Hand-over after the clinic visit: 3D printed prosthetic hand, right side

The clinic needs a printed prosthetic hand for adults who lost their fingers through the palm but kept a working wrist. They expect 5 a year, each made to measure. The first wearer wants to hold a broom or tool handle, carry a bag and steady things while her left hand works.

**Her measurements**
- Remaining palm: 56 to 58 mm wide, 23 mm thick, ending 60 mm beyond the wrist axis.
- Wrist: 52 mm across the bones. It bends from 15° up to 30° down, with 3 N m at most.
- Forearm: 56 mm wide near the wrist and 62 mm further back. Girths are 170, 190 and 215 mm, and they swell by up to 15 mm.

**What it must do**
- Carry 0.5 kg in a wrapped or hooked grip.
- Keep hold when she relaxes. After a full squeeze at least a third of the grip must remain, and she must be able to let go at will.
- Anything her left hand operates should move with one finger at 10 N or less, and survive a 50 N push.
- She would like to hold a 65 mm drinks bottle.
- A fingertip must take a 20 N knock, backward or sideways.

**Limits**
- Under 450 g.
- No wider than 100 mm across the wrist joint, for jacket sleeves.
- No more than 125 mm up the forearm from the wrist axis.
- Daily wear with sweat, rain and wiping down. No sharp or pinching parts against the skin.
- The clinic must be able to adjust it and replace worn parts with hand tools.

**Money**
The charity behind the clinic can spend about €600 a hand on materials, bought parts and outside work. There is no budget for production tooling.

---

## What her wrist can give

The wrist offers 45° and 3 N m. Lines that pass about 25 mm above its axis are drawn about 2 × 25 × sin 22.5° ≈ 19 mm. Five lines share 3,000 / 25 = 120 N, so each carries 24 N. Every finger joint is sized on that force.

The other load cases are:

- a 20 N knock on a fingertip
- 50 N on the hand control
- the full 3 N m held by the lock

## Choosing drive, lock and joint

| Question | Taken | Alternative | Why the alternative loses |
|---|---|---|---|
| Drive | Wrist pulls five lines | Motors and battery | Motors, battery, charger and control would take most of the €600 and add mass |
| | | Shoulder harness | Adds straps over the body, though the wrist has the travel |
| Holding the grip | Toothed wheel and pawl at the wrist | Friction brake | At 12 mm radius and friction 0.3 it needs 3,000 / (12 × 0.3) ≈ 830 N of clamping |
| Finger joint | Printed collars with a rubber block as spring and key | Steel pin and elastic cord | More small pieces in each of ten joints, and a cord to tie |
| | | Rubber block alone | A block soft enough to be the spring sags under 24 N |

## Nineteen millimetres of line

In each digit joint the line passes at least 5.3 mm from the pivot, and 6.9 mm when the joint is shut. Closing the middle, ring and little fingers onto the palm uses 14 to 15 mm. The rest stretches the lines.

The lines are 0.6 mm nylon monofilament, and they are also the grip's springs. With a modulus near 2,500 MPa and 235 mm of length, a finger's line gives 2,500 × 0.28 / 235 ≈ 3 N/mm.

This budget limits the opening. Each extra 10° in both joints of a finger costs about 2 mm of line before it touches anything. I therefore build in a curl and accept about 49 mm between the open thumb and index tips. The bottle doesn't fit.

Fingers meet an object at different times. Index and middle share one line through an eye of a small balance beam, and ring and little share another. The beam swings 20° each way on 9 mm arms. The thumb has its own adjuster.

## Ten joints without pins

Each phalanx has a tongue at both ends. A 7.4 mm collar, 1.4 mm long, stands on each side of the tongue and runs in a groove in the fork. With the line pulling from both sides, it loads a joint with up to 48 N, or 48 / (2 × 7.4 × 1.4) = 2.3 MPa.

A TPU block of 4.4 × 2 mm lies across the pivot. The fork holds its ends and the tongue twists its middle. It starts 24° twisted, so it returns the finger to its open stop. It also keeps the collars from sliding out of their grooves.

The little finger's outer joint has the smallest stop face, 1.2 × 6.2 mm. A 20 N knock 38.5 mm out gives 770 N mm. On a 6.25 mm arm that is 123 N, or 17 MPa.

## A lock that fits in a sleeve

The wheel is 24 mm across with 80 teeth 0.5 mm high, so it locks every 4.5°, first at 2° and last at 42.5°, which leaves her travel to bend the wrist and let go. At 3 N m a tooth carries 3,000 / 11.75 ≈ 255 N. On about 0.4 × 2.7 mm of contact that is 236 MPa, beyond any printed plastic here, so wheel and pawl are hardened stainless steel. The teeth are too fine for a laser, so the wheel is wire-eroded, and the pawl's hook is slim enough to reach their roots. The tooth faces are undercut 10°, so load draws the pawl in.

One tooth is 25 × 0.0785 ≈ 2 mm of line, or 6 N. From a full 24 N, at least 18 N stays. With 40 teeth, which a laser could cut, 12 N would go, and with it any grip below about 17 N a line.

The lever turns 20°. The first 12° lower the pawl and the last 8° wind a spring coil that is printed as part of the lever. Moving it back brings a cam against the pawl's tail. A greased O-ring, squeezed by about a fifth, keeps the lever where it is put.

The sleeve limit keeps the stack flat, with a 3 mm wheel and countersunk screws. The joint measures 47.8 mm to the cover's crown and 42.8 mm to the far cap, 90.6 mm in all.

Each pivot is a stainless pin in a brass bush. The pin's hexagon head and the bush's 12 mm flange clamp the gauntlet's ear, which spreads the tilting load over the plastic. The pawl's thrust also twists the ear on the lock side, so a web deepens that ear down to the rim and a pad thickens it.

## Pieces, materials and processes

At five hands a year, each to measure, printing suits every fitted hard piece. The €600 decides where outside work goes: only the palm and the lever are sintered, and the other printed pieces come off a filament printer.

| Pieces | Material | Process | What it asks of the shape |
|---|---|---|---|
| Palm, lever | PA12 | Powder sintering | No supports in curved channels; ports to blow powder out |
| Gauntlet | PETG | Filament print, standing on its rims | Layers run along the ears; pin holes reamed |
| Lock cover, guard, tensioner pieces | PETG | Filament print | A flat side to print on, except for the cover, whose domed crown lies on supports |
| Phalanges, outer segments | ABS | Filament print, lying on the back | Layers run along the finger |
| Palm plate, knuckle plug | ABS | Filament print | Flat base |
| Soft tips | Soft TPU | Filament print, standing on the open end | A flat rim, and a bore whose roof bridges no more than 9 mm |
| Hinge blocks | TPU | Routed from sheet | One thickness, rounded inner corners |
| Pins / bushes / caps | Stainless 303 / brass C360 / aluminium 6061 | Turned | Made from bar |
| Wheel / pawl | Stainless 420 | Wire-eroded / milled, then hardened | Flat profiles |
| Straps and tabs / liners and pads | Leather / foam | Cut | Flat blanks |

Bought parts are the nylon line, PTFE tube, O-ring, screws, nuts, inserts, dowel, rivets and hook-and-loop tape.

## Lines from forearm to fingertip

Sintered nylon is rough, so a 3 × 2 mm PTFE tube lines each palm channel. The lines cross the wrist gap 6 to 7 mm apart and end round a 3 mm bridge in each outer segment.

The tensioner lies in the gauntlet's roof. Two M3 screws move its sliders 4 mm each way and are turned with a hex key from the rear edge.

## Fit on the arm

Both sockets are about 5 mm wider than the limb, and 3 mm foam fills the space. Three 19 mm leather straps at 32.5 mm pitch fit in a gauntlet that ends 113 mm behind the axis. Discs and foam pads cover the wrist stops and pin heads on the skin side.

## Putting it together and servicing it

1. Melt the inserts into the gauntlet and lay in the tensioner.
2. Push the tubes into the palm, set its bushes and bolt on the wheel.
3. Bend each finger joint 45°, slide the collars up their grooves, straighten it and push in the block. The knuckles go in the order middle, ring, little, index, thumb, because the two inner fingers' blocks enter through a slit in the next fork.
4. Join palm and gauntlet with the pins, then fit lever, pawl, guard and cover.
5. Thread and tie the lines with the wrist raised, then close the lid.
6. Fit liners, palm plate and straps.

A worn block is pushed out from the far side, or drawn by its head where the seat is blind. Three screws open the tensioner, and its liner comes off with the lid.

## Check against the brief

| Target | Verdict |
|---|---|
| 0.5 kg | To be tested. After a full squeeze, at the worst tooth and with 5 N lost to the blocks: (18 − 5) × 6.7 / 35 × 4 fingers ≈ 10 N against 4.9 N, before friction. On a thin handle the wrist's travel ends before the lines reach 24 N, so less is left, too little to wrap with the hand nearly shut: (19 − 15) × 3 = 12 N, less 3.3 N back to the last tooth, is 8.7 N. So thin a tool needs a sleeve on its handle, which isn't in the model yet: its thickness must be worked out, and would the clinic supply it with the hand? A hooked bag opens each finger joint by about 4° and so tightens the locked lines itself: the 4.9 × 35 / (6.7 × 4) + 5 ≈ 11.4 N that it needs takes 0.9 mm more stretch |
| A third of a full grip kept | To be tested. By calculation three quarters of the line force stays; with 5 N lost to the blocks that is (18 − 5) / (24 − 5) ≈ 68% of the grip. A light grip below about 11 N a line can be lost within one tooth, and the thing dropped, so she must be taught to squeeze harder before she relaxes. Whether teeth 0.5 mm high hold has to be tested, and so has the force that the nylon lines lose by creep while locked, which these sums leave out |
| 10 N to operate | Missed under full load: freeing a loaded tooth takes over 50 N, so she bends the wrist slightly first. Unloaded, an estimated 2 to 7 N, to be tested. Friction alone is 255 × 0.2 = 51 N, so will the clinic accept bending first? Letting go at will depends on it and isn't shown: a tooth caught at the top of a full squeeze takes nearly 3 N m again, so what she can repeat when tired has to be measured |
| 50 N push on the control | To be tested; the lug that stops the lever sees an estimated 21 MPa |
| 65 mm bottle | Missed, about 49 mm. More opening takes line from the grip: would a slimmer bottle do? |
| 20 N knock | Backward: 17 MPa at the worst outer stop, to be tested. Sideways: to be tested |
| Under 450 g | Met, estimated at 320 to 370 g |
| 100 mm across the wrist | Met, 90.6 mm |
| 125 mm up the forearm | Met, 113 mm |
| Limb sizes and 45° travel | Travel met: the stops stand at 15° up and 45 − 15 = 30° down. Resting widths met: 60 to 68 mm for the forearm's 56 to 62, 59 to 65 for the palm's 56 to 58, and 57 − 2 × 2 = 53 between the ear pads for 52. Swelling isn't shown: the straps let out 15 mm, but spread evenly that adds 15 / π ≈ 5 mm of width and leaves the foam no room near the wrist, so the socket's width must be worked out for the swollen arm. Comfort to be tested |
| Sweat and rain | Brass and plastics suit it; stainless 303, which can pit in salty sweat, the hardened 420, the aluminium caps between brass and steel, leather and foam are to be tested |
| No sharp or pinching parts | Guard, cover and pads serve it; to be tested in wear |
| Hand-tool service | Met for adjustment, lines and straps. To be tested for blocks and tips: the tips are glued, and an inner knuckle's block comes out only after the next finger |
| €600, no production tooling | Not costed: the outside work has to be quoted before release. Wrist drive and filament printing serve it. The tooling limit is met, as no piece is moulded: rubber tips would need a small mould for each size, so the tips are printed in soft TPU; their grip has to be tested |

Three weak spots remain:

- **Gauntlet ear:** the edge under the pawl post's flange carries an estimated 21 MPa at full load. It will bed in by creep if the hand is left locked hard, so the flange must spread the load wider; its size is still to be worked out.
- **Wheel bolts:** each passes 3,000 / 14.5 = 207 N into 2.4 mm of nylon. That is 29 MPa if clamping friction and the nuts in their pockets take no share. Unless a loading trial shows that they do, the nylon there must be thicker.
- **Fingertip pinch:** I expect only 1 to 3 N, so this is a hand for wrapping and hooking.

design.py (build123d, millimetres) builds the pieces and their assembly, and ends with product, the parts list, where each made piece names the folder of its shop programs. Its other words: bodies: what moves as one, the first standing still; joins: how the copies of a body hold; joints: a tree, each at 0 in the pose drawn; holds_by: the pair that keeps a setting, or hand, or load; lifted: off the floor for this move; stops: copies that meet at the end of a range; couples: gears, screws, belts and cables; followers: pushed along until they touch; cables: drawn only; order: each copy with the way it comes from, and how far; show: about six seconds of the product at work; stands: false if it is held, hung or bolted down; mounted: what a wall, door or bench holds; flexes: a piece that bends as the hinge; in_place: wound, tied or threaded where it sits; yearly: how many are made in a year; spec: the ratings, loads, sizes and flows of such a product; drives: what moves each axis; tools: tool points with their payload. Part 1 of 3:

FILE: design.py
"""Wrist-driven printed prosthesis for a right hand, with a ratchet lock at the wrist."""

import functools
import math
from typing import NamedTuple

from build123d import *


# ---------------------------------------------------------------- wrist
AXIS_HEIGHT = 50.4
WRIST_RAISED = 15  # the open hand stands this far above the line of the forearm
WRIST_TRAVEL = 45
PLAY = 0.35  # between printed faces that move
STOP_GAP = 0.05
PIN_D, PIN_HEAD_AF, PIN_HEAD_H, PIN_SEAT, PIN_BORE = 4.9, 10, 1.4, 30, 5
PIN_NECK_D, PIN_NECK_L, PIN_HOLE = 5, 3.3, 4.97  # pressed into a reamed hole
PIN_TAPPED, PIN_DRILLED, PIN_CORE_D, LEAD_IN = 6.5, 8.3, 2.5, 0.3
EAR_IN, EAR_OUT, EAR_R, EAR_REAR = 28.5, 33.5, 8.3, -26.5  # the gauntlet's ears
EAR_STOP, EAR_FLAT, EAR_CORNER_R = 8.7, (4.5, 9), 1  # its two stop flats: distance from the axis, where they begin and end
SHIELD_R, SHIELD_T, SHIELD_GAP = 12.6, 1.5, 0.5  # a disc between the stops and the wearer's skin
CHEEK_IN, CHEEK_OUT = 35.25, 40.3  # the palm's ears
CAP_D, CAP_H, CAP_EDGE, CAP_SEAT, CAP_DRAW = 9, 2.1, 0.5, 40.7, 0.4  # each pin ends short of its cap, so that its screw clamps the bush
BUSH_D, BUSH_BORE, BUSH_CLOSE = 6.85, 7.1, 7  # the bushes, the bores of prints that turn on them, and those of wheel, pawl and cover
FLANGE_D, FLANGE_T = 12, 1.5
M3, M3_CLEAR, M3_SINK_D, M3_SINK_H = 3, 3.4, 6.72, 1.86  # ISO 10642
NUT_AF, NUT_H, LOCK_NUT_H, NUT_PLAY = 5.5, 2.4, 4, 0.2  # ISO 4032 and ISO 10511 M3
M25, M25_CLEAR, M25_SINK_D, M25_SINK_H = 2.5, 2.9, 5.6, 1.55  # ISO 10642
INSERT_WALL, INSERT_L = 0.5, 4
SCREW_D, SCREW_L, SCREW_HEAD, SCREW_PILOT, SCREW_CLEAR = 2.5, 8, 5, 2, 2.9  # countersunk, thread-cutting

# ---------------------------------------------------------------- palm: y from the wrist axis, z toward its back
PALM_REAR, PALM_RIM = -5, -12
# Rows: y, left, right, bottom, top, fullness above, fullness below. Heights
BACK_ROWS = [(-5, -35, 33, -15, 26.5, 2.6, 4), (14, -37, 32, -15, 26.3, 2.6, 4), (26, -41, 31.5, -15, 25.6, 2.5, 4), (37, -45.5, 31.8, -15, 24.7, 2.5, 4),
             (53, -48.5, 34.5, -15, 23, 2.4, 3.6), (66, -48.5, 35.6, -15, 21.3, 2.4, 3.2), (79, -45.5, 33, -12.6, 19, 2.4, 3), (89, -40, 24, -7, 15, 2.4, 2.6), (98, -28, 12, 2, 9, 2, 2)]
WING_ROWS = [(-5, 14, 41.2, -16, 16.5, 2.3, 4), (8, 14, 41.4, -16, 16.5, 2.3, 4), (15, 14, 40.8, -16, 15.5, 2.3, 4), (25, 14, 36.3, -15, 13, 2.2, 3.5), (36, 14, 30, -11, 9, 2, 3), (44, 14, 22, -5, 5, 2, 2)]
THENAR_ROWS = [(10, -33, -24, -8, 4, 2, 2), (19, -40.5, -20, -15, 12, 1.9, 2), (28, -48, -16, -18, 17, 1.7, 2), (36, -53.5, -15, -20, 19, 1.6, 2), (43, -56, -17, -21, 17, 1.5, 2),
               (50, -55, -22, -17, 15, 1.6, 2), (57, -51.5, -26, -14, 13, 1.8, 2), (66, -47, -30, -9, 10, 2, 2), (76, -42, -34, -2, 4, 2, 2)]
HEEL_ROWS = [(18, 16, 28, -14, -2, 2, 3), (28, 10, 31, -19, 6, 2, 4), (38, 8, 30.8, -19, 8, 2, 4), (53, 8, 33, -19, 8, 2, 4), (65, 8, 33.8, -18, 8, 2, 4), (74, 10, 30.5, -15, 6, 2, 3), (82, 14, 22, -5, 2, 2, 2)]
WEB_ROWS = [[(78, -24, -12, 0, 10, 2, 2), (92, -28, -8, 0, 13.5, 2, 2), (112, -29, -10, -1, 11, 2, 2)],
            [(78, -2, 9, 0, 10, 2, 2), (92, -6, 13, 0, 12.5, 2, 2), (112, -8, 11, -1, 9, 2, 2)],
            [(68, 18, 28, -2, 8, 2, 2), (84, 14, 33, -3, 9.5, 2, 2), (112, 12, 31, -5, 5.5, 2, 2)]]
# Knuckle mounds: place along the finger, share of its width, drop of the crest, pull toward the ridge
KNUCKLE_ROWS = [(-48, 0.4, 13, 1), (-34, 0.9, 5.5, 1), (-21, 1.05, 2.4, 0.7), (-10, 1, 1.6, 0.2), (-2, 0.98, 0.4, 0), (6, 0.97, 0.3, 0), (30, 0.97, 0.3, 0)]
CHEEK_FULLNESS = {"Little": 4}  # this mound is squarer below, where it forms the fork's thin outer cheek
BLEND = 4
SKIN_STATIONS = [PALM_REAR + 4 * k for k in range(30)]
# Ridges over the five tendon channels: (y, x) from the wrist on, and the y at which each fades out
RIDGES = {"Thumb": ([(-5, -14), (25, -33), (45, -39), (75, -39), (90, -35), (112, -35)], 36),
          "Index": ([(-5, -7.5), (31, -16), (62, -22), (94, -27), (112, -28.5)], 68),
          "Middle": ([(-5, -0.5), (33, -2.5), (68, -3.5), (100, -6), (112, -7.5)], 74),
          "Ring": ([(-5, 6), (25, 7.8), (57, 12), (94, 14.5), (112, 13)], 64),
          "Little": ([(-5, 13.5), (21, 20), (50, 26.5), (85, 33), (112, 32.5)], 58)}
RIDGE_H, RIDGE_HALF, RIDGE_FADE = 1.4, 2.1, 26
# Thumb mound: centre, half width, half height
MOUND_ROWS = [((-35, 27, -4), 6, 7), ((-41.5, 34, -6), 9.5, 11), ((-46.4, 41, -8.5), 9.9, 13.6), ((-50, 48, -11.5), 10.6, 14.6),
              ((-52.2, 55, -15.6), 10.5, 14.6), ((-52.6, 62, -20), 9.8, 13.8), ((-53, 69, -25), 9.4, 12.7)]
PALM_SOCKET = dict(rear=-15, front=66, left=(-28, -38), right=(29.8, 27.5), round=18)  # fitted to the wearer
PALM_ROOF, PALM_ROOF_SLOPE = 20.8, 5.5
NOTCH_FROM, NOTCH_TO = 24.5, -1
PLATE_T, PLATE_FRONT, PLATE_SCOOP = 3, 76, 30
PLATE_OUTLINE = [(38.5, 12), (37.5, 20), (30.8, 36), (33, 65), (21, PLATE_FRONT), (-25, PLATE_FRONT), (-36, 54), (-41, 42), (-41, 27), (-38.5, 12)]
PLATE_SCREWS = [(33.5, 16), (18, 70.5), (-21, 70.5), (-35, 17)]
HOLLOW_X, HOLLOW_Y, HOLLOW_DEPTH = (-17, 14), (67.8, 74.2), 19  # lightens the knuckle block, under the plate
PLUG_AT, PLUG_W, PLUG_L, PLUG_PROUD, PLUG_SUNK = (-6.7, 79), 4, 8, 1.6, 2.4
PALM_PAD, PAD_FRONT_R, PAD_T = [(-30, 18), (27.5, 18), (26.8, 61.5), (-34.5, 61.5)], 17.5, 2
PAD_SCOOP = [(-25, 18), (-1, 28.5), (23, 18)]  # the foam stands over the plate's edge
LINE_D, CHANNEL_D, CHANNEL_DEPTH = 0.6, 2, 3
TUBE_D, TUBE_WAY, TUBE_ENDS, MOUTH_D = 3, 3.2, (3.5, 2.5), 3.6  # PTFE tubes line the palm's channels, and end so far from their mouths
POWDER_PORTS, PORT_D = (22, 44), 3  # from the socket into each channel, under the liner


# ---------------------------------------------------------------- digits
class Digit(NamedTuple):
    at: tuple  # first pivot, in the palm
    yaw: float
    pitch: float
    roll: float
    length: float  # pivot to pivot
    curl: float  # of the outer segment at rest
    outer: float  # second pivot to the fixed bend
    tip_bend: float
    radii: tuple  # at both pivots and at the fixed bend
    tongues: tuple  # half widths
    cheeks: tuple  # radii of both forks
    tail: float  # radius of the knuckle tongue's end
    room: tuple  # the finger's way in the palm, to the left and to the right
    travel: tuple
    closed: tuple  # both angles with the wrist bent fully
    blocks: tuple  # hinge blocks
    entries: tuple  # side from which each block is pushed in
    tip: str


DIGITS = {
    "Index": Digit((-28.5, 95, 8), 4, 11, 11, 28.5, 28, 22.5, 30, (10, 9.3, 8), (4.4, 4), (11, 10), 10.8, (20, 12.6), (70, 80), (25, 25), ("Long", "Long"), (-1, 1), "Large"),
    "Middle": Digit((-7.5, 100, 10), 6, 10, 11, 30, 30, 24, 30, (8.6, 8.5, 7.6), (4.7, 3.9), (10, 9.2), 11, (11.4, 12), (70, 80), (61.5, 61.5), ("Long", "Medium"), (1, 1), "Large"),
    "Ring": Digit((13.5, 94, 8), 6, 11, 10, 34, 37, 21, 30, (9, 8.4, 6.6), (4.3, 3.6), (10.3, 9.2), 10.9, (10.8, 11.5), (70, 80), (63, 63), ("Long", "Medium"), (1, 1), "Small"),
    "Little": Digit((32.5, 85, 3), 2, 11, 10, 30, 29, 19, 30, (8.2, 7.3, 6.2), (4.2, 3.1), (10.3, 8), 10.8, (9.4, 20), (70, 80), (68.5, 68.5), ("Medium", "Short"), (1, 1), "Small"),
    "Thumb": Digit((-52.5, 53.5, -15), 8, 40, -108, 33, -15, 11.5, 14, (10.3, 9.8, 8.6), (3.8, 4), (13.3, 10.8), 14, (13, 13), (50, 60), (12, 12), ("Long", "Medium"), (-1, -1), "Large"),
}
FINGERS = list(DIGITS)[:4]
INNER_FINGERS = ("Middle", "Ring")  # their knuckles' blocks go in through a slit in the next fork, before that finger is fitted
THUMB_REACH, THUMB_FREE = 35, -25  # how far the palm is cut back for the thumb, and from which angle on at full width
HUB_R, LINE_ARM, FUNNEL_D = 5.3, 6.9, 2.8
COLLAR_D, COLLAR_L, COLLAR_PLAY = 7.4, 1.4, 0.2  # on both sides of each tongue; they run in grooves in the fork and bear the joint's loads
GROOVE_ANGLE, FITTING_BEND = 60, 45  # a groove opens toward the palm, this far from the fork's floor; the joint is bent to put it together
TAIL_ANGLE, NOSE_ANGLE, KNUCKLE_CHIN = 172, 128, 50  # the tongues' stop faces, from the phalanx's axis
CREST, TAIL_BEVEL, NOSE_GAP = 0.035, (3, 18), (1.2, 20)  # bevels: where they start, and their angle
STOP_LAND = 1.2  # the least that its bevel leaves of the far stop face
BLOCK_HEAD_W, BLOCK_HEAD_L = 7, 1.8
SCALLOP = 2.2
BLOCK_W, BLOCK_T, BLOCK_LEAD, BLOCK_ROUNDS = 4.4, 2, 0.7, (0.8, 0.4)
BLOCK_LENGTHS = {"Long": 18.4, "Medium": 16.4, "Short": 14.2}
BLOCK_GRIP, BLOCK_RELIEF_D = 2.4, 5
SEAT_W, SEAT_T, HEAD_SEAT_W, SEAT_LEAD = BLOCK_W + 0.2, BLOCK_T + 0.1, BLOCK_HEAD_W - 0.4, 0.5  # the block slides in, and only its head is squeezed
BLOCK_TWIST = 24  # the tongue's seat is turned against the fork's, so that the block holds the joint on its open stop
TIPS = {"Large": (7.3, 17), "Small": (5.9, 15)}  # radius, length
TIP_STUB, PEG_WALL, PEG_L = 4.5, 2.8, 8
KNOT_W, KNOT_L, KNOT_BACK, KNOT_UNDER, BRIDGE_D = 4.4, 7.4, 2.5, 3.4, 3

# ---------------------------------------------------------------- gauntlet: y and z from the wrist axis
# Rows: y, half width, top. Heights
GAUNTLET_ROWS = [(-22, 33.8, 28.5), (-45, 34.8, 31.9), (-68, 35.9, 33.7), (-91, 37.3, 33.9), (-113, 37.4, 33)]
NOSE_ROW = (-8, 33.6, 19)
GAUNTLET_FULLNESS, GAUNTLET_RIM, REAR_EDGE_R, CORNER_R = 2.7, -19.5, 2, 5
SCOOP_Y, SCOOP_AXES = -5, (30, 15.2)
RELIEF_AT, RELIEF_D = (-33.2, -18, 11), 8  # room for a fingertip beside the lever
ARM_SOCKET = dict(rear=-125, front=12, left=(-34.6, -28.4), right=(34.6, 28.4), round=20)  # fitted to the wearer
ARM_ROOF = 21
LINER_T = 3
ARM_LINER, PALM_LINER = (-111, -27, 10), (16.5, 47, 8)  # from, to, length of the side flaps
LINER_HOLE_D, EAR_PAD_W = 6, 15
LINE_PITCH, LINE_ENTRY_Z = 6.4, 23.4
# The tensioner lies in the roof
POCKET_Z, POCKET_H, LID_T = 22.8, 6.8, 1.8
LID_X, LID_Y, LID_SCREWS = (-22, 18.5), (-110, -47), [(3.2, -51), (-6.2, -94), (11.4, -94)]
FINGER_LANE, THUMB_LANE = 3.2, -15.5
SLIDER_W, SLIDER_H, SLIDER_L, THUMB_PIN_L, SLIDER_REAR, TENSION_TRAVEL = 9, 6.3, 30, 26, -98.5, 4
SLIDER_NUT, SLIDER_BORE, SLIDER_PIVOT, THUMB_EYE = 2.2, 17.5, 24.4, 21
ADJUSTER_L, ADJUSTER_HEAD_D, ADJUSTER_HEAD_H, ADJUSTER_SEAT, ADJUSTER_PITCH, KEY_HOLE_D = 20, 5.5, 3, -105.5, 0.5, 3.6
TREE_ARM, TREE_L, TREE_W, TREE_T, TREE_SWING, EYE_D = 9, 24.2, 9.6, 2.6, 20, 2.2
DOWEL_D, DOWEL_HOLE, DOWEL_L, TREE_ROOM_FRONT = 3, 2.97, 6, -57

# ---------------------------------------------------------------- lock: X to the rear, Y up, Z outward from the hand's middle
WHEEL_D, WHEEL_T, WHEEL_TEETH, TOOTH_H, TOOTH_LAND = 24, 3, 80, 0.5, 0.6
TOOTH_RAKE = 10  # the faces are undercut, so that the load draws the pawl in
FIRST_CLICK = 2  # the last one then comes 2.5 before the wrist's stop
BOLT_CIRCLE, BOLT_HOLE, NUT_SEAT = 14.5, 3.1, 37.9  # close holes clock the wheel
GUARD_D, GUARD_T, GUARD_SPARE = 24.6, 1, 12  # its rim is cut back under the pawl's way, and this far to each side
GUARD_PEG_AT, GUARD_PEG_D, GUARD_PEG_L, GUARD_PEG_HOLE = (7.5, 0), 2.4, 2, 2.7  # clocks it on the wheel
PAWL_AT, PAWL_ANGLE, PAWL_HUB_R, PAWL_LIFT, PAWL_RIDE, PAWL_T = 20, 53, 5.5, 12, 5, 2.7
# The pawl's hook, from its pivot: underside, then back, their rounds, and the length of its face
PAWL_THROAT, PAWL_BACK, PAWL_HOOK_RADII, PAWL_FACE = [(-10, 8.9), (-4, 0)], [(-7, 10.2), (3, 4)], (4, 8), 2.3
TAIL_AT, TAIL_W, TAIL_R, SLOT_W, PAWL_INSIDE_R = 262, 6.2, 10, 2.7, 1.4
LOCK_CAP_SEAT, PAWL_ROOM = 45.2, (40.2, 43.6)  # the pawl lies between the lever's hub and the cover's boss
O_RING_BORE, O_RING_CORD, GLAND_D, GLAND_L = 6.5, 1.5, 9.2, 2
LEVER_IN, LEVER_T, LEVER_HUB_R, LEVER_ANGLE, LEVER_L, HANDLE_W, KNOB = 33.8, 4.3, 6.2, 100, 21.5, 6, (7, 7.4)
LEVER_TRAVEL = 20  # forward to lock: the first part lowers the pawl, the rest winds its spring
COIL_R, COIL_T, COIL_H, COIL_PEG_R, COIL_PEG_D, PEG_TOP = 7.4, 0.9, 4.3, 8, 2.5, 42.8
CAM_RADII, CAM_FOOT, HANDLE_RIB, LEVER_FLAT = (LEVER_HUB_R, TAIL_R), (266, 320), 10, 10.6
LUG_FRONT, LUG_REAR, LUG_Y, LUG_OUT = 5.4, 11, (11.6, 14), 36.7  # the lever's front stop, on the gauntlet's ear
WEB_IN, WEB_OUT, WEB_FRONT, WEB_KNEE, WEB_REAR, WEB_TOP = 29.5, EAR_OUT + FLANGE_T - PLAY, -11, 17, 21, 9  # stiffens the ear between its two pins
COIL_ROOM, PEG_ROOM, PEG_SWEEP = 9, 11, (232, 345)  # radii about the pawl's post that it leaves free for the wound spring
STANDOFF_REAR, STANDOFF_Y, STANDOFF_R = 34, (-2, 12.5), 4  # the block that carries the cover, and is the lever's rear stop
COVER_ROUNDS = [(0, 0, 12.6), (3, 2.6, 12.7), (23, 4.8, 10.5), (22.5, -1.5, 10.5)]  # its outline runs round these circles; its lower edge clears the wound spring
COVER_RIM, COVER_INSIDE, COVER_CROWN, COVER_DOME_R, COVER_MIDDLE, COVER_WALL, COVER_EDGE_R = 37.9, 44.6, 47.8, 150, (10.5, 1.5), 1.5, 1.2
RIM_FROM, RIM_BELOW_FROM, RIM_NOTCH = -1.5, 15, (4.2, 23.3, 0.6)  # the notch for the lever: from, to, depth
RIM_BORE_R, RIM_CHAMFER = GUARD_D / 2 + 2 * PLAY, 1  # the rim's inner edge clears the palm's ear
STANDOFF_AT, COVER_BOSS_D, COVER_BEARING_D, COVER_HEAD = (29.5, 2.5), 6.4, 11, 46.2
PIN_PLACES = [(1, 0), (-1, 0), (-1, -PAWL_AT)]  # side and y of the three pins

# ---------------------------------------------------------------- straps
STRAP_W, STRAP_T, STRAP_FIRST, STRAP_PITCH = 19, 2, -32.5, 32.5
SLOT_Z, SLOT_L, SLOT_H, SLOT_RAISED = -14, 19.8, 4, 0.75  # a strap passes with its tape on, but not with its tab
STRAP_LAP, STRAP_RUN, STRAP_KNEE, STRAP_BEND_R, FOLD_R = 1.3, 7.5, 39, 4, 2.4
TAB_L, TAB_T, TAB_CORNER, RIVET_FROM_END, RIVET_D, RIVET_HEAD_D, RIVET_HEAD_H = 14, 3, 4.5, 7.5, 4, 7, 2.4
TAIL_ROUND = 5
LOOP_L, HOOK_L, TAPE_W, TAPE_T = 36, 52, 16, 1.2  # the hook tape runs on toward the tail, for letting the strap out
# Droop of the riveted end, reach of the fold, reach and rise of the tail
STRAPS = {"Front": (52, 45.5, 71, 0), "Middle": (0, 43, 76, 9), "Rear": (0, 46.5, 66, 32)}
STRAP_SAGS = {"Front": -26, "Middle": -35, "Rear": -45}  # for girths of 170, 190 and 215, each let out by up to 15

WRIST = Pos(0, 0, AXIS_HEIGHT)
PALM = WRIST * Rot(WRIST_RAISED, 0, 0)
LOCK = WRIST * Location(Plane((0, 0, 0), x_dir=(0, -1, 0), z_dir=(-1, 0, 0)))
PALM_ROOF_AT = Pos(0, 0, PALM_ROOF) * Rot(-PALM_ROOF_SLOPE, 0, 0)
ARM_ROOF_AT = Pos(0, 0, ARM_ROOF)
TENSION_Z = POCKET_Z + POCKET_H / 2
BASE = (Align.CENTER, Align.CENTER, Align.MIN)
HANGING = (Align.CENTER, Align.CENTER, Align.MAX)


# ================================================================ helpers
def polar(r, angle, centre=(0, 0)):
    return (centre[0] + r * math.cos(math.radians(angle)), centre[1] + r * math.sin(math.radians(angle)))


def point(place, *at):
    return (place * Pos(*at)).position


def way(place, *along):
    return (point(place, *along) - place.position).normalized()


def faired(rows, y):
    """The row at y, on smooth curves through the rows that never overshoot them."""
    rates = [[(v - u) / (b[0] - a[0]) for u, v in zip(a, b)] for a, b in zip(rows, rows[1:])]
    slopes = [rates[0], *([2 * p * q / (p + q) if p * q > 0 else 0 for p, q in zip(a, b)] for a, b in zip(rates, rates[1:])), rates[-1]]
    k = min(max(sum(r[0] <= y for r in rows) - 1, 0), len(rows) - 2)
    h = rows[k + 1][0] - rows[k][0]
    t = (y - rows[k][0]) / h
    return [(1 + 2 * t) * (1 - t) ** 2 * a + t * (1 - t) ** 2 * h * p + t * t * (3 - 2 * t) * b + t * t * (t - 1) * h * q
            for a, b, p, q in zip(rows[k], rows[k + 1], slopes[k], slopes[k + 1])][1:]


def sector(r, start, end):
    with BuildSketch() as sketch:
        with BuildLine():
            ThreePointArc(polar(r, start), polar(r, (start + end) / 2), polar(r, end))
            Polyline(polar(r, end), (0, 0), polar(r, start))
        make_face()
    return sketch.sketch


def across(sketch, start, end):
    """A side view (y, z) drawn out from one x to another."""
    return Compound([Solid.extrude(face, (end - start, 0, 0)) for face in (Plane.YZ.offset(start) * sketch).faces()])


def block(x, y, z):
    return Solid.make_box(x[1] - x[0], y[1] - y[0], z[1] - z[0], Plane((x[0], y[0], z[0])))


def rod(a, b, d, past=0.0):
    a, b = Vector(a), Vector(b)
    along = (b - a).normalized()
    return Solid.make_cylinder(d / 2, (b - a).length + 2 * past, Plane(a - along * past, z_dir=along))


def hexagon(af, height, turn=0):
    with BuildPart() as part:
        with BuildSketch():
            RegularPolygon(af / 2, 6, major_radius=False, rotation=turn)
        extrude(amount=height)
    return part.part


def sunk_hole(d, head, depth, above=5):
    """The room for a countersunk screw whose head lies at z = 0."""
    with BuildPart() as part:
        with BuildSketch(Plane.XZ):
            Polygon((0, above), (0, -depth), (d / 2, -depth), (d / 2, (d - head) / 2), (head / 2, 0), (head / 2, above), align=None)
        revolve(axis=Axis.Z)
    return part.part


def socket_wall(socket, side, y):
    rear, front = socket[side]
    return rear + (front - rear) * (y - socket["rear"]) / (socket["front"] - socket["rear"])


def socket_room(socket, blind):
    """The room for the limb, under a roof at z = 0; a blind one is rounded in front."""
    with BuildPart() as room:
        with BuildSketch():
            Polygon((socket["left"][0], socket["rear"]), (socket["right"][0], socket["rear"]),
                    (socket["right"][1], socket["front"]), (socket["left"][1], socket["front"]), align=None)
        extrude(amount=-60)
        edges = [e for e in room.edges() if e.center().Z > -59 and e.center().Y > socket["rear"] + 1]
        fillet([e for e in edges if blind or e.center().Y < socket["front"] - 1], socket["round"])
    return room.part


# ================================================================ digits
def knuckle(d):
    """The first pivot in the palm: X is the axis, Y the phalanx."""
    return Pos(d.at) * Rot(0, 0, d.yaw) * Rot(-d.pitch, 0, 0) * Rot(0, d.roll, 0)


def outer_place(d):
    return Pos(0, d.length, 0) * Rot(-d.curl, 0, 0)


def tip_place(d):
    return Pos(0, d.outer, 0) * Rot(-d.tip_bend, 0, 0) * Pos(0, TIP_STUB, 0)


class Hinge(NamedTuple):
    """A tongue in a fork. In its own place Y points into the phalanx, and angles count from there toward the back."""
    place: Location
    radius: float
    tongue: float
    cheek: float
    chin: float
    back: float
    tail: float
    travel: float
    block: str
    entry: int

    @property
    def groove(self):
        return GROOVE_ANGLE - self.chin - self.travel


def hinges(d):
    second = Pos(0, d.length, 0) * Rot(-d.curl / 2, 0, 0) * Rot(0, 0, 180)
    return (Hinge(Location(), d.radii[0], d.tongues[0], d.cheeks[0], KNUCKLE_CHIN, TAIL_ANGLE, d.tail, d.travel[0], d.blocks[0], d.entries[0]),
            Hinge(second, d.radii[1], d.tongues[1], d.cheeks[1], 90 - d.travel[1] / 2, NOSE_ANGLE - d.curl / 2, 20, d.travel[1], d.blocks[1], -d.entries[1]))


def mouths(h):
    """Where the line leaves the phalanx and where it enters the fork."""
    return [point(h.place, 0, *polar(LINE_ARM, angle)) for angle in (-h.chin, -h.chin - h.travel)]


def block_place(h):
    # The block is drawn flat as it lies in the fork, with its middle in the tongue's turned seat
    return h.place * Rot(0, 90 - 90 * h.entry, 0) * Pos(0, 0, -BLOCK_T / 2)


def seat(width, *steps):
    """A slot along X for a hinge block; each step is a place and how far the slot is opened there, above and below."""
    upper = [(x, SEAT_T / 2 + opened) for x, opened in steps]
    outline = Wire.make_polygon([(x, -width / 2, z) for x, z in [*upper, *((x, -z) for x, z in upper[::-1])]])
    return Solid.extrude(Face(outline), (0, width, 0))


def tongue_cuts(h):
    """What is taken off the finger's skin to leave a tongue, in the hinge's place."""
    with BuildSketch() as end:
        add(sector(60, h.back, 360 - h.chin))
        add(sector(60, 90, h.back + 1))
        add(sector(h.tail, 89, h.back), mode=Mode.SUBTRACT)
        Circle(HUB_R, mode=Mode.SUBTRACT)
    with BuildSketch() as shoulder:
        Circle(h.cheek + PLAY)
        add(sector(30, 91, 265))
    cuts = [across(end.sketch, -20, 20), across(shoulder.sketch, h.tongue, 20), across(shoulder.sketch, -20, -h.tongue)]
    funnel = Pos(mouths(h)[0]) * Rot(90, 0, 0) * Solid.make_sphere(FUNNEL_D / 2)
    return rod(*mouths(h), CHANNEL_D).fuse(funnel, *(h.place * cut for cut in cuts))


def collars(h):
    half = h.tongue + COLLAR_L
    with BuildPart() as part:
        Cylinder(COLLAR_D / 2, 2 * half, rotation=(0, 90, 0))
        chamfer(part.edges().filter_by(GeomType.CIRCLE), 0.2)
    return h.place * part.part


def tongue_seat(h):
    """The tongue grips the block's middle between two funnels; on both sides the block twists freely in a bore."""
    grip, free = BLOCK_GRIP / 2, BLOCK_GRIP / 2 + SEAT_LEAD
    slot = Rot(-BLOCK_TWIST, 0, 0) * seat(SEAT_W, (-free - 0.1, SEAT_LEAD), (-grip, 0), (grip, 0), (free + 0.1, SEAT_LEAD))
    return h.place * slot.fuse(*(rod((side * free, 0, 0), (side * 9, 0, 0), BLOCK_RELIEF_D) for side in (-1, 1)))


def fork_seats(h, blind, slit):
    """Closed seats for both ends of the block, with lead-ins. A worn block is pushed out from the far side, or drawn by its head where that is blind."""
    half, inner = BLOCK_LENGTHS[h.block] / 2, h.tongue + COLLAR_L + COLLAR_PLAY
    far, mouth = half + (0.3 if blind else 8), half - SEAT_LEAD
    cuts = [seat(SEAT_W, (-far, 0), (-inner - SEAT_LEAD, 0), (0.1 - inner, SEAT_LEAD), (inner - 0.1, SEAT_LEAD), (inner + SEAT_LEAD, 0), (mouth - 0.5, 0)),
            seat(HEAD_SEAT_W, (half - BLOCK_HEAD_L, 0), (mouth, 0), (half, SEAT_LEAD / 2), (half + (0.4 if slit else 8), SEAT_LEAD / 2))]
    if slit:
        cuts.append(block((half + 0.2, 3 * half + 0.3), (-BLOCK_HEAD_W / 2, 12), (-SEAT_T / 2 - 0.1, SEAT_T / 2 + 0.1)))
    return [Rot(0, 90 - 90 * h.entry, 0) * cut for cut in cuts]


def fork_cuts(h, room, reach, behind, blind=False, slit=False):
    """What is taken off to leave a fork: the tongue's slot, the way of the phalanx, the collars' grooves and the seats of the hinge block."""
    gap = math.degrees(STOP_GAP / h.radius)
    with BuildSketch() as swing:
        add(sector(reach, -h.chin - h.travel - gap, 90))
        with Locations((-behind, 0)):
            Rectangle(reach, 3 * reach, align=(Align.MAX, Align.CENTER), mode=Mode.SUBTRACT)
    with BuildSketch() as slot:
        add(swing.sketch)
        add(sector(h.tail + PLAY, 80, h.back + gap))
        with Locations(Rot(0, 0, h.groove) * Pos(h.cheek / 2, 0)):
            SlotCenterToCenter(h.cheek, 2 * (HUB_R + PLAY))
    with BuildSketch() as groove:
        with Locations(Rot(0, 0, h.groove) * Pos(h.cheek / 2, 0)):
            SlotCenterToCenter(h.cheek, COLLAR_D + 2 * COLLAR_PLAY)
    with BuildSketch() as shoulders:
        add(swing.sketch)
        Circle(h.cheek, mode=Mode.SUBTRACT)
    deep = h.tongue + COLLAR_L + COLLAR_PLAY
    cuts = [across(slot.sketch, -h.tongue - PLAY, h.tongue + PLAY), across(shoulders.sketch, -room[0], room[1]),
            across(groove.sketch, -deep, deep), *fork_seats(h, blind, slit)]
    return h.place * cuts[0].fuse(*cuts[1:])


def ring(place, wide, high=None, crest=0.0):
    """An oval section square to the place's Y; a crest flattens both sides of its top."""
    turns = [(math.radians(30 * k), 1 - crest * (k in (5, 7))) for k in range(12)]
    points = [point(place, f * wide * math.sin(t), 0, -f * (high or wide) * math.cos(t)) for t, f in turns]
    return Wire([Edge.make_spline(points, periodic=True, parameters=list(range(13)))])


@functools.cache
def digit_skin(name):
    """One skin from the knuckle to the soft tip; phalanx and outer segment are cut from it."""
    d = DIGITS[name]
    first, second, last = d.radii
    bend, end = d.length + d.outer, d.length + d.outer + TIP_STUB
    # Along the finger: radius, and how far the section is tipped
    rows = [(-14, first, 0), (2, first, 0), (d.length - 11, (first + 3 * second) / 4, 0), (d.length, second, d.curl / 2),
            (d.length + 0.45 * d.outer, 0.6 * second + 0.4 * last, d.curl), (bend - 1, last, d.curl + 0.5 * d.tip_bend), (end, TIPS[d.tip][0], d.curl + d.tip_bend)]
    sections = []
    for s in (-14 + (end + 14) * k / 11 for k in range(12)):
        radius, tipped = faired(rows, s)
        frame, along = (Location(), s) if s < d.length else (outer_place(d), s - d.length) if s < bend else (outer_place(d) * tip_place(d), s - end)
        sections.append(ring(Pos(point(frame, 0, along, 0)) * Rot(-tipped, 0, 0), radius, crest=CREST * min(max(1.3 - s / d.length, 0) * 3, 1)))
    return Solid.make_loft(sections)


def phalanx(name):
    d = DIGITS[name]
    first, second = hinges(d)
    top = d.radii[0]
    with BuildPart() as part:
        add(digit_skin(name))
        add(tongue_cuts(second), mode=Mode.SUBTRACT)
        add(tongue_cuts(first), mode=Mode.SUBTRACT)
        # Bevel on the knuckle, and a gap on top of the far stop face that can't pinch
        with Locations(Pos(0, -TAIL_BEVEL[0], top) * Rot(TAIL_BEVEL[1], 0, 0)):
            Box(20, 30, 10, align=BASE, mode=Mode.SUBTRACT)
        gap_from = max(second.radius - NOSE_GAP[0], HUB_R + PLAY + STOP_LAND)
        with Locations(second.place * Rot(second.back, 0, 0) * Pos(0, gap_from, 0) * Rot(-NOSE_GAP[1], 0, 0)):
            Box(20, 6, 3, align=(Align.CENTER, Align.MIN, Align.MIN), mode=Mode.SUBTRACT)
        add(rod(mouths(first)[0], mouths(second)[0], CHANNEL_D), mode=Mode.SUBTRACT)
        add([collars(first), collars(second)])
        add([tongue_seat(first), tongue_seat(second)], mode=Mode.SUBTRACT)
    return part.part


def knot_place(d):
    """The bridge that the line is tied round, in the outer segment."""
    return Pos(0, d.outer - KNOT_BACK, KNOT_UNDER - d.radii[2] - 1) * Rot(-0.7 * d.tip_bend, 0, 0)


def outer_segment(name):
    d = DIGITS[name]
    home = outer_place(d).inverse()
    second = hinges(d)[1]
    with BuildPart() as part:
        add(home * digit_skin(name))
        add(home * fork_cuts(second, (20, 20), 60, 40, blind=name == "Thumb"), mode=Mode.SUBTRACT)
        # Knot pocket with its bridge; the short thumb's opens into the fork
        knot, run_out = knot_place(d), KNOT_W * (name == "Thumb")
        with BuildSketch(Plane(knot).offset(KNOT_UNDER - 0.6)):
            with Locations((0, -run_out / 2)):
                SlotOverall(KNOT_L + run_out, KNOT_W, rotation=90)
        extrude(amount=-12, mode=Mode.SUBTRACT)
        add(rod(point(home, mouths(second)[1]), point(knot, 0, -2.6, 0.8), CHANNEL_D, 1.4), mode=Mode.SUBTRACT)
        add(rod(point(knot, -KNOT_W / 2, 0, 0), point(knot, KNOT_W / 2, 0, 0), BRIDGE_D, 0.3))
        # Peg for the soft tip
        with Locations(tip_place(d) * Rot(-90, 0, 0)):
            Cylinder(TIPS[d.tip][0] - PEG_WALL, PEG_L, align=BASE)
        chamfer(part.faces().filter_by(GeomType.PLANE).sort_by(Axis(point(tip_place(d), 0, 0, 0), way(tip_place(d), 0, 1, 0)))[-1].edges(), 0.8)
    return part.part


def soft_tip(size):
    radius, length = TIPS[size]
    crown = 0.84 * radius
    with BuildPart() as part:
        with BuildSketch(Plane.XZ):
            with BuildLine():
                Polyline((0, length), (0, 0), (radius, 0))
                Spline((radius, 0), (0.93 * radius, length - crown - 2), (0.66 * radius, length - 0.36 * crown), (0, length), tangents=((-0.04, 1), (-1, 0)))
            make_face()
        revolve(axis=Axis.Z)
        Cylinder(radius - PEG_WALL, PEG_L + 0.3, align=BASE, mode=Mode.SUBTRACT)
    return part.part


def hinge_block(size):
    """The return spring, and the key that keeps the collars in their grooves: the fork grips its ends and the tongue twists its middle.
    In TPU of 85 Shore A it holds the joint open with 7 N mm, against 4 of a finger's weight, and takes 5 N in the line to close."""
    half = BLOCK_LENGTHS[size] / 2
    with BuildPart() as part:
        with BuildSketch() as plan:
            Rectangle(2 * half, BLOCK_W)
            chamfer(plan.vertices().group_by(Axis.X)[0], BLOCK_LEAD)
            with Locations((half, 0)):
                Rectangle(BLOCK_HEAD_L, BLOCK_HEAD_W, align=(Align.MAX, Align.CENTER))
            fillet([v for v in plan.vertices() if v.X > 0 and abs(v.Y) < BLOCK_W / 2 + 0.01], BLOCK_ROUNDS[0])
            fillet([v for v in plan.vertices() if abs(v.Y) > BLOCK_HEAD_W / 2 - 0.01], BLOCK_ROUNDS[1])
        extrude(amount=BLOCK_T)
    return part.part


def make_index_phalanx():
    return phalanx("Index")


def make_middle_phalanx():
    return phalanx("Middle")


def make_ring_phalanx():
    return phalanx("Ring")


def make_little_phalanx():
    return phalanx("Little")


def make_thumb_phalanx():
    return phalanx("Thumb")


def make_index_outer_segment():
    return outer_segment("Index")


def make_middle_outer_segment():
    return outer_segment("Middle")


def make_ring_outer_segment():
    return outer_segment("Ring")


def make_little_outer_segment():
    return outer_segment("Little")


def make_thumb_outer_segment():
    return outer_segment("Thumb")


def make_large_soft_tip():
    return soft_tip("Large")


def make_small_soft_tip():
    return soft_tip("Small")


def make_long_hinge_block():
    return hinge_block("Long")


def make_medium_hinge_block():
    return hinge_block("Medium")


def make_short_hinge_block():
    return hinge_block("Short")


# ================================================================ palm
@functools.cache
def knuckle_rows(name):
    """The mound that runs from a ridge out into its finger, as rows across the palm."""
    d, rows = DIGITS[name], []
    for along, share, drop, drawn in KNUCKLE_ROWS:
        x, y, z = point(knuckle(d), 0, along, 0)
        x += drawn * (faired(RIDGES[name][0], y)[0] - x)
        r, top = share * d.radii[0], z + d.radii[0] - drop
        rows.append((y, x - r, x + r, top - 2 * r, top, 2, CHEEK_FULLNESS.get(name, 2)))
    return rows


@functools.cache
def palm_ovals(y):
    """The ovals that blend into the palm's section at y: its back, the thumb's ball, the heel, both wings, three webs and four knuckle mounds."""
    left_wing = [(r[0], -r[2], -r[1], *r[3:]) for r in WING_ROWS]
    forms = [BACK_ROWS, THENAR_ROWS, HEEL_ROWS, WING_ROWS, left_wing, *WEB_ROWS, *(knuckle_rows(name) for name in FINGERS)]
    return [faired(rows, y) for rows in forms if rows[0][0] <= y <= rows[-1][0]]


def outside_palm(x, y, z):
    """How far a point lies outside the blended section."""
    gaps = []
    for left, right, bottom, top, above, below in palm_ovals(y):
        u, v = 2 * abs(x - (left + right) / 2) / (right - left) + 1e-6, 2 * (z - (bottom + top) / 2) / (top - bottom)
        n = above if v > 0 else below
        size = (u ** n + abs(v) ** n) ** (1 / n)
        gaps.append((size - 1) / math.hypot((u / size) ** (n - 1) * 2 / (right - left), (abs(v) / size) ** (n - 1) * 2 / (top - bottom)))
    near, *others = sorted(gaps)
    for gap in others:
        near -= max(BLEND - (gap - near), 0) ** 3 / (4 * BLEND ** 2)
    return near


def palm_surface(x, y, angle):
    """The skin as met from the palm's middle plane at x, looking out at an angle from +x; the ridges stand on it."""
    middle = faired([(PALM_REAR, 2), (65, 3), (95, 6.5), (112, 4.5)], y)[0] - faired([(-50, 0), (14, 0), (33, 5.5), (50, 5.5)], x)[0] * min(max(y - 60, 0) / 30, 1)
    inner, outer = 0.0, 45.0
    for _ in range(20):
        u, v = polar((inner + outer) / 2, angle, (x, middle))
        inner, outer = ((inner + outer) / 2, outer) if outside_palm(u, y, v) < 0 else (inner, (inner + outer) / 2)
    if 0 < angle < 180:
        for rail, fades in RIDGES.values():
            rise = min(max((fades - y) / RIDGE_FADE, 0), 1)
            inner += RIDGE_H * rise * rise * (3 - 2 * rise) * math.exp(-((u - faired(rail, y)[0]) / RIDGE_HALF) ** 2)
    u, v = polar(inner, angle, (x, middle))
    return Vector(u, y, v)


def palm_section(y):
    """One closed curve whose points follow the five ridges."""
    rails = [faired(rail, y)[0] for rail, _ in RIDGES.values()]
    between = (0, 0.11, 0.24, 0.41, 0.59, 0.76, 0.89)
    fan = (0, 3.5, 7.5, 12.5, 19, 28, 38, 48, 58, 68, 79, 90, 102, 115, 130, 146, 163)
    back = [(a + (b - a) * t, 90) for a, b in zip(rails, rails[1:]) for t in between]
    under = [(b + (a - b) * k / 5, -90) for a, b in list(zip(rails, rails[1:]))[::-1] for k in range(5)]
    looks = [*back, *((rails[-1], 90 - a) for a in fan), *under, (rails[0], -90), *((rails[0], 90 + a) for a in fan[:0:-1])]
    looks = looks[len(back) + len(fan) + 9:] + looks[:len(back) + len(fan) + 9]
    return [palm_surface(x, y, angle) for x, angle in looks]


@functools.cache
def palm_skin():
    sections = [palm_section(y) for y in SKIN_STATIONS]
    run = [0.0]
    for k in range(len(sections[0])):
        run.append(run[-1] + sum((s[(k + 1) % len(s)] - s[k]).length for s in sections))
    return Solid.make_loft([Wire([Edge.make_spline(s, periodic=True, parameters=[r / run[-1] for r in run])]) for s in sections])


@functools.cache
def thumb_mound():
    return Solid.make_loft([ring(Pos(at), wide, high) for at, wide, high in MOUND_ROWS])


def exit_x(name):
    return (list(RIDGES).index(name) - 2) * LINE_PITCH


@functools.cache
def channel_path(name):
    """A tendon's way through the palm: under its ridge, then down through the knuckle to the palm side of the pivot."""
    d, rail = DIGITS[name], RIDGES[name][0]
    last = d.at[1] - (28 if name == "Thumb" else 36)
    high = []
    for y in (PALM_REAR + (last - PALM_REAR) * k / 4 for k in range(5)):
        x = 0.96 * faired(rail, y)[0]
        high.append(palm_surface(x, y, 90) - Vector(0, y == PALM_REAR, CHANNEL_DEPTH + 1.6 * (y / last) ** 2 + 0.0007 * x * x))
    low = [(-2, -20, -6), (0, -10, -6.5)] if name == "Thumb" else [(0, -22, -0.5), (0, -11, -4.8)]
    mouth = mouths(hinges(d)[0])[1]
    return Edge.make_spline([*high, *(point(knuckle(d), *p) for p in low), point(knuckle(d), mouth + Vector(0, 1.2, 0))])


def channel(name):
    """The bore for the tube, which is pushed in from the knuckle up to a shoulder; behind that the line leaves by a flared mouth."""
    path = channel_path(name)
    start = TUBE_ENDS[0] / path.length
    places = [start + (1 - start) * k / 24 for k in range(25)]
    bore = Solid.make_loft([ring(Location(Plane(path @ t, x_dir=(path % t).cross(Vector(0, 0, 1)), z_dir=path % t)) * Rot(90, 0, 0), TUBE_WAY / 2) for t in places])
    with BuildPart() as mouth:
        with BuildSketch(Plane.XZ):
            with BuildLine():
                Polyline((MOUTH_D / 2, TUBE_ENDS[0] - 1), (MOUTH_D / 2, TUBE_ENDS[0] + 1), (0, TUBE_ENDS[0] + 1), (0, -0.5), (CHANNEL_D / 2, -0.5), (CHANNEL_D / 2, 0.5))
                TangentArc((CHANNEL_D / 2, 0.5), (MOUTH_D / 2, TUBE_ENDS[0] - 1), tangent=(0, 1))
            make_face()
        revolve(axis=Axis.Z)
    return [bore, Plane(path @ start, z_dir=-(path % start)) * mouth.part]


def powder_ports(name):
    path = channel_path(name)
    spots = [min((path @ (k / 200) for k in range(200)), key=lambda p: abs(p.Y - y)) for y in POWDER_PORTS]
    return [rod(p, (0.4 * p.X, p.Y, 0), PORT_D) for p in spots]


def tube_path(name):
    path = channel_path(name)
    return path.trim((TUBE_ENDS[0] + STOP_GAP) / path.length, 1 - TUBE_ENDS[1] / path.length)


def line_tube(name):
    path = tube_path(name)
    with BuildPart() as part:
        with BuildSketch(Plane(path @ 0, z_dir=path % 0)):
            Circle(TUBE_D / 2)
            Circle(CHANNEL_D / 2, mode=Mode.SUBTRACT)
        sweep(path=path)
    return part.part


def make_index_tube():
    return line_tube("Index")


def make_middle_tube():
    return line_tube("Middle")


def make_ring_tube():
    return line_tube("Ring")


def make_little_tube():
    return line_tube("Little")


def make_thumb_tube():
    return line_tube("Thumb")


def plate_plan():
    with BuildSketch() as plan:
        Polygon(*PLATE_OUTLINE, align=None)
        with Locations((-1, 8)):
            Ellipse(29, PLATE_SCOOP - 8, mode=Mode.SUBTRACT)
        fillet(plan.vertices(), 3)
    return plan.sketch


def plug_place():
    return Pos(palm_surface(PLUG_AT[0], PLUG_AT[1], 90)) * Rot(-4, 0, 0) * Pos(0, 0, -PLUG_SUNK)


def thumb_way():
    """What the thumb's round phalanx sweeps; its fork is cut no further, which spares the socket's wall."""
    h = hinges(DIGITS["Thumb"])[0]
    wide, far = h.radius + PLAY, 2 * THUMB_REACH
    swept = [across(sector(far, -h.travel, 0), -wide, wide), across(sector(far, THUMB_FREE, 180), -20, 20), rod((0, 0, 0), (0, *polar(far, -h.travel)), 2 * wide)]
    return rod((-20, 0, 0), (20, 0, 0), 2 * h.cheek - 1).fuse(*swept)


def make_palm():
    with BuildPart() as part:
        add(palm_skin())
        add(thumb_mound())
        # Flat ears, the seat of the palm plate and the socket
        add(block((CHEEK_OUT, 50), (-10, 30), (-25, 25)), mode=Mode.SUBTRACT)
        add(block((-50, -CHEEK_OUT), (-10, 14), (-25, 25)), mode=Mode.SUBTRACT)
        add(block((-41.4, 50), (-10, PLATE_FRONT + PLAY), (-40, PALM_RIM)), mode=Mode.SUBTRACT)
        add(PALM_ROOF_AT * socket_room(PALM_SOCKET, True), mode=Mode.SUBTRACT)
        with BuildSketch(Plane.XY.offset(PALM_RIM)):
            with Locations((sum(HOLLOW_X) / 2, sum(HOLLOW_Y) / 2)):
                RectangleRounded(HOLLOW_X[1] - HOLLOW_X[0], HOLLOW_Y[1] - HOLLOW_Y[0], 2)
        extrude(amount=HOLLOW_DEPTH, mode=Mode.SUBTRACT)
        # Room for the gauntlet's ears; its front wall is the wrist's stop both ways
        add(block((-CHEEK_IN, CHEEK_IN), (-10, EAR_STOP + STOP_GAP), (-20, SHIELD_R + SHIELD_GAP + 0.1)), mode=Mode.SUBTRACT)
        shield = EAR_IN + SHIELD_T + SHIELD_GAP
        add(rod((-shield, 0, 0), (shield, 0, 0), 2 * (SHIELD_R + SHIELD_GAP)), mode=Mode.SUBTRACT)
        for side in (-1, 1):
            with BuildSketch(Plane.XY):
                Polygon(*[(side * x, y) for x, y in ((NOTCH_FROM - 3, -7), (CHEEK_IN, -7), (CHEEK_IN, NOTCH_TO), (NOTCH_FROM + 2, NOTCH_TO))][::side], align=None)
            extrude(amount=30, mode=Mode.SUBTRACT)
        add(block((-LUG_OUT - SHIELD_GAP, -CHEEK_IN + 1), (-10, NOTCH_TO), (LUG_Y[0] - PLAY, 30)), mode=Mode.SUBTRACT)
        add(rod((-50, 0, 0), (50, 0, 0), BUSH_BORE), mode=Mode.SUBTRACT)
        # Bolt holes and nut traps for the ratchet wheel
        for z in (-BOLT_CIRCLE / 2, BOLT_CIRCLE / 2):
            add(rod((-CHEEK_IN, 0, z), (-45, 0, z), BOLT_HOLE), mode=Mode.SUBTRACT)
            add(Pos(-NUT_SEAT, 0, z) * Rot(0, 90, 0) * hexagon(NUT_AF + NUT_PLAY, 5, 30), mode=Mode.SUBTRACT)
        # Five forks and their tendon channels
        for name, d in DIGITS.items():
            cuts = fork_cuts(hinges(d)[0], d.room, THUMB_REACH if name == "Thumb" else 40, 0.65 * d.radii[0] + 1, blind=True, slit=name in INNER_FINGERS)
            add(knuckle(d) * (cuts & thumb_way() if name == "Thumb" else cuts), mode=Mode.SUBTRACT)
        add([cut for name in DIGITS for cut in (*channel(name), *powder_ports(name))], mode=Mode.SUBTRACT)
        # A scallop bares the end of the index finger's block, for pressing it home
        with BuildSketch(Plane(knuckle(DIGITS["Index"])).offset(SEAT_T / 2 - 0.2)):
            with Locations((-DIGITS["Index"].radii[0] - 2, 0)):
                RectangleRounded(2 * (SCALLOP + 2), BLOCK_HEAD_W + 1.6, 2.5)
        extrude(amount=10, mode=Mode.SUBTRACT)
        with BuildSketch(Plane(plug_place())):
            RectangleRounded(PLUG_W + 0.3, PLUG_L + 0.3, 0.5)
        extrude(amount=8, mode=Mode.SUBTRACT)
        with Locations(*[(x, y, PALM_RIM) for x, y in PLATE_SCREWS]):
            Cylinder(SCREW_PILOT / 2, SCREW_L - PLATE_T + 2, align=BASE, mode=Mode.SUBTRACT)
    return part.part


def make_palm_plate():
    with BuildPart() as part:
        extrude(plate_plan(), amount=PLATE_T, dir=(0, 0, -1))
        fillet(part.faces().sort_by(Axis.Z)[0].edges(), 1.2)
        chamfer(part.faces().sort_by(Axis.Z)[-1].edges(), 0.8)
        for x, y in PLATE_SCREWS:
            add(Pos(x, y, -PLATE_T) * Rot(180, 0, 0) * sunk_hole(SCREW_CLEAR, SCREW_HEAD, 5), mode=Mode.SUBTRACT)
    return part.part


def make_palm_pad():
    """Foam on the plate, where the wearer presses to close the hand."""
    with BuildPart() as part:
        with BuildSketch() as plan:
            with BuildLine():
                Polyline(PAD_SCOOP[-1], *PALM_PAD[1:], PALM_PAD[0], PAD_SCOOP[0])
                ThreePointArc(*PAD_SCOOP)
            make_face()
            fillet(plan.vertices().group_by(Axis.Y)[-1], PAD_FRONT_R)
            fillet(plan.vertices().group_by(Axis.Y)[0], 1.5)
        extrude(amount=PAD_T, dir=(0, 0, 1))
    return part.part

def make_knuckle_plug():
    with BuildPart() as part:
        with BuildSketch():
            RectangleRounded(PLUG_W, PLUG_L, 0.5)
        extrude(amount=PLUG_SUNK + PLUG_PROUD)
        chamfer(part.faces().sort_by(Axis.Z)[-1].edges(), 0.3)
    return part.part


# ================================================================ gauntlet
def arch(y, half, top):
    """The gauntlet's section: a full oval on two upright walls."""
    power = 2 / GAUNTLET_FULLNESS
    side = [(half, GAUNTLET_RIM * 1.1), (half, GAUNTLET_RIM * 0.7), (half, GAUNTLET_RIM * 0.35),
            *((half * math.cos(t) ** power, top * math.sin(t) ** power) for t in map(math.radians, (0, 6, 17, 31, 46, 61, 74, 84)))]
    points = [Vector(x, y, z) for x, z in [*side, (0, top), *((-x, z) for x, z in side[::-1])]]
    return Wire([Edge.make_spline(points, parameters=list(range(len(points)))), Edge.make_line(points[-1], points[0])])


def gauntlet_half(y):
    return faired(GAUNTLET_ROWS[::-1], y)[0]


def strap_y(name):
    return STRAP_FIRST - STRAP_PITCH * list(STRAPS).index(name)


def ear_outline():
    """Two flats on the ear's nose meet the palm at the ends of the wrist's travel; the round between them runs clear of it."""
    opened, bent = WRIST_RAISED, WRIST_RAISED - WRIST_TRAVEL
    upper = [polar(along, opened + 90, polar(EAR_STOP, opened)) for along in EAR_FLAT]
    lower = [polar(along, bent - 90, polar(EAR_STOP, bent)) for along in EAR_FLAT]
    with BuildSketch() as ear:
        with BuildLine():
            Polyline(polar(EAR_R, opened), *upper, (-12, EAR_R), (EAR_REAR, EAR_R), (EAR_REAR, -EAR_R), (-12, -EAR_R), *lower[::-1], polar(EAR_R, bent))
            ThreePointArc(polar(EAR_R, bent), polar(EAR_R, (opened + bent) / 2), polar(EAR_R, opened))
        make_face()
        fillet([ear.vertices().sort_by_distance(flat[1])[0] for flat in (upper, lower)], EAR_CORNER_R)
    return ear.sketch


def beside_lever(turned, offset, height):
    """Where the lever's side (+ in front, - behind) crosses a height, in the lock's frame."""
    angle = math.radians(LEVER_ANGLE + turned)
    return (PAWL_AT + height / math.tan(angle) - (offset + math.copysign(STOP_GAP, offset)) / math.sin(angle), height)


def lock_mounts():
    """The cover's standoff and the lug on the ear, between which the lever moves."""
    low, high = STANDOFF_Y
    with BuildPart() as part:
        with BuildSketch(Plane.XY.offset(EAR_OUT - 2)) as plan:
            Polygon(beside_lever(0, -HANDLE_W / 2, low), (STANDOFF_REAR, low), (STANDOFF_REAR, high), beside_lever(0, -HANDLE_W / 2, high), align=None)
            fillet(plan.vertices().group_by(Axis.X)[-1], STANDOFF_R)
            with Locations((PAWL_AT, 0)):
                Circle(LEVER_HUB_R + 2 * PLAY, mode=Mode.SUBTRACT)
        extrude(amount=COVER_RIM - EAR_OUT + 2)
        add(block((LUG_FRONT, LUG_REAR), (EAR_R - 1, LUG_Y[1]), (EAR_IN, EAR_OUT)))
        # The lug stands on a foot that rises from the ear's pad
        for span, out in ((LUG_Y, LUG_OUT), ((WEB_TOP, LUG_Y[0]), WEB_OUT)):
            with BuildSketch(Plane.XY.offset(EAR_OUT)):
                Polygon((LUG_FRONT, span[0]), *(beside_lever(LEVER_TRAVEL, KNOB[1] / 2, y) for y in span), (LUG_FRONT, span[1]), align=None)
            extrude(amount=out - EAR_OUT)
    return WRIST.inverse() * LOCK * part.part


def lock_web():
    """The pawl's thrust twists the ear between its two pins: a web deepens it to the rim, and a pad thickens it round the flange and the lever."""
    foot = [(0, WEB_FRONT), (WEB_KNEE, GAUNTLET_RIM), (WEB_REAR, GAUNTLET_RIM)]
    mouth = (WEB_TOP * math.tan(math.radians(WRIST_RAISED)), WEB_TOP)  # the flange slides in from the front with the palm
    with BuildPart() as part:
        with BuildSketch(Plane.XY.offset(WEB_IN)):
            Polygon(*foot, (WEB_REAR, -EAR_R), (0, -EAR_R), align=None)
        extrude(amount=EAR_OUT - WEB_IN)
        with BuildSketch(Plane.XY.offset(EAR_OUT)):
            Polygon(*foot, (WEB_REAR, 0), *(beside_lever(LEVER_TRAVEL, HANDLE_W / 2 + 2 * PLAY, y) for y in (0, WEB_TOP)), mouth, (0, 0), align=None)
            Circle(FLANGE_D / 2 + PLAY, mode=Mode.SUBTRACT)
            with Locations((PAWL_AT, 0)):
                Circle(COIL_ROOM, mode=Mode.SUBTRACT)
                add(sector(PEG_ROOM, *PEG_SWEEP), mode=Mode.SUBTRACT)
        extrude(amount=WEB_OUT - EAR_OUT)
    return WRIST.inverse() * LOCK * part.part


def gauntlet_line(name):
    """A tendon's way through the gauntlet: from the front edge into the tensioner's pocket."""
    if name == "Thumb":
        end = Vector(THUMB_LANE, SLIDER_REAR + THUMB_PIN_L + TENSION_TRAVEL + 2, TENSION_Z)
    else:
        eye = FINGER_LANE + math.copysign(TREE_ARM, exit_x(name) - 1)
        end = Vector(0.3 * exit_x(name) + 0.7 * eye + math.copysign(1, exit_x(name) - eye) * 0.6, TREE_ROOM_FRONT, TENSION_Z)
    return Vector(exit_x(name), SCOOP_Y - SCOOP_AXES[1] + 2, LINE_ENTRY_Z), end


def tension_lane(x, length):
    """The room for one slider, the shank and head of its adjuster, and the hexagon key."""
    wide, floor, travel = lambda width: (x - width / 2, x + width / 2), POCKET_Z - 1, TENSION_TRAVEL + STOP_GAP
    with BuildPart() as room:
        add(block(wide(SLIDER_W + 0.5), (SLIDER_REAR - travel, SLIDER_REAR + length + travel), (floor, POCKET_Z + POCKET_H)))
        add(block(wide(M3_CLEAR), (ADJUSTER_SEAT, SLIDER_REAR), (floor, TENSION_Z + M3_CLEAR / 2)))
        add(block(wide(ADJUSTER_HEAD_D + 0.6), (ADJUSTER_SEAT - ADJUSTER_HEAD_H - 0.3, ADJUSTER_SEAT), (floor, TENSION_Z + ADJUSTER_HEAD_D / 2 + 0.3)))
        add(rod((x, GAUNTLET_ROWS[-1][0] - 1, TENSION_Z), (x, ADJUSTER_SEAT - 1, TENSION_Z), KEY_HOLE_D))
    return room.part
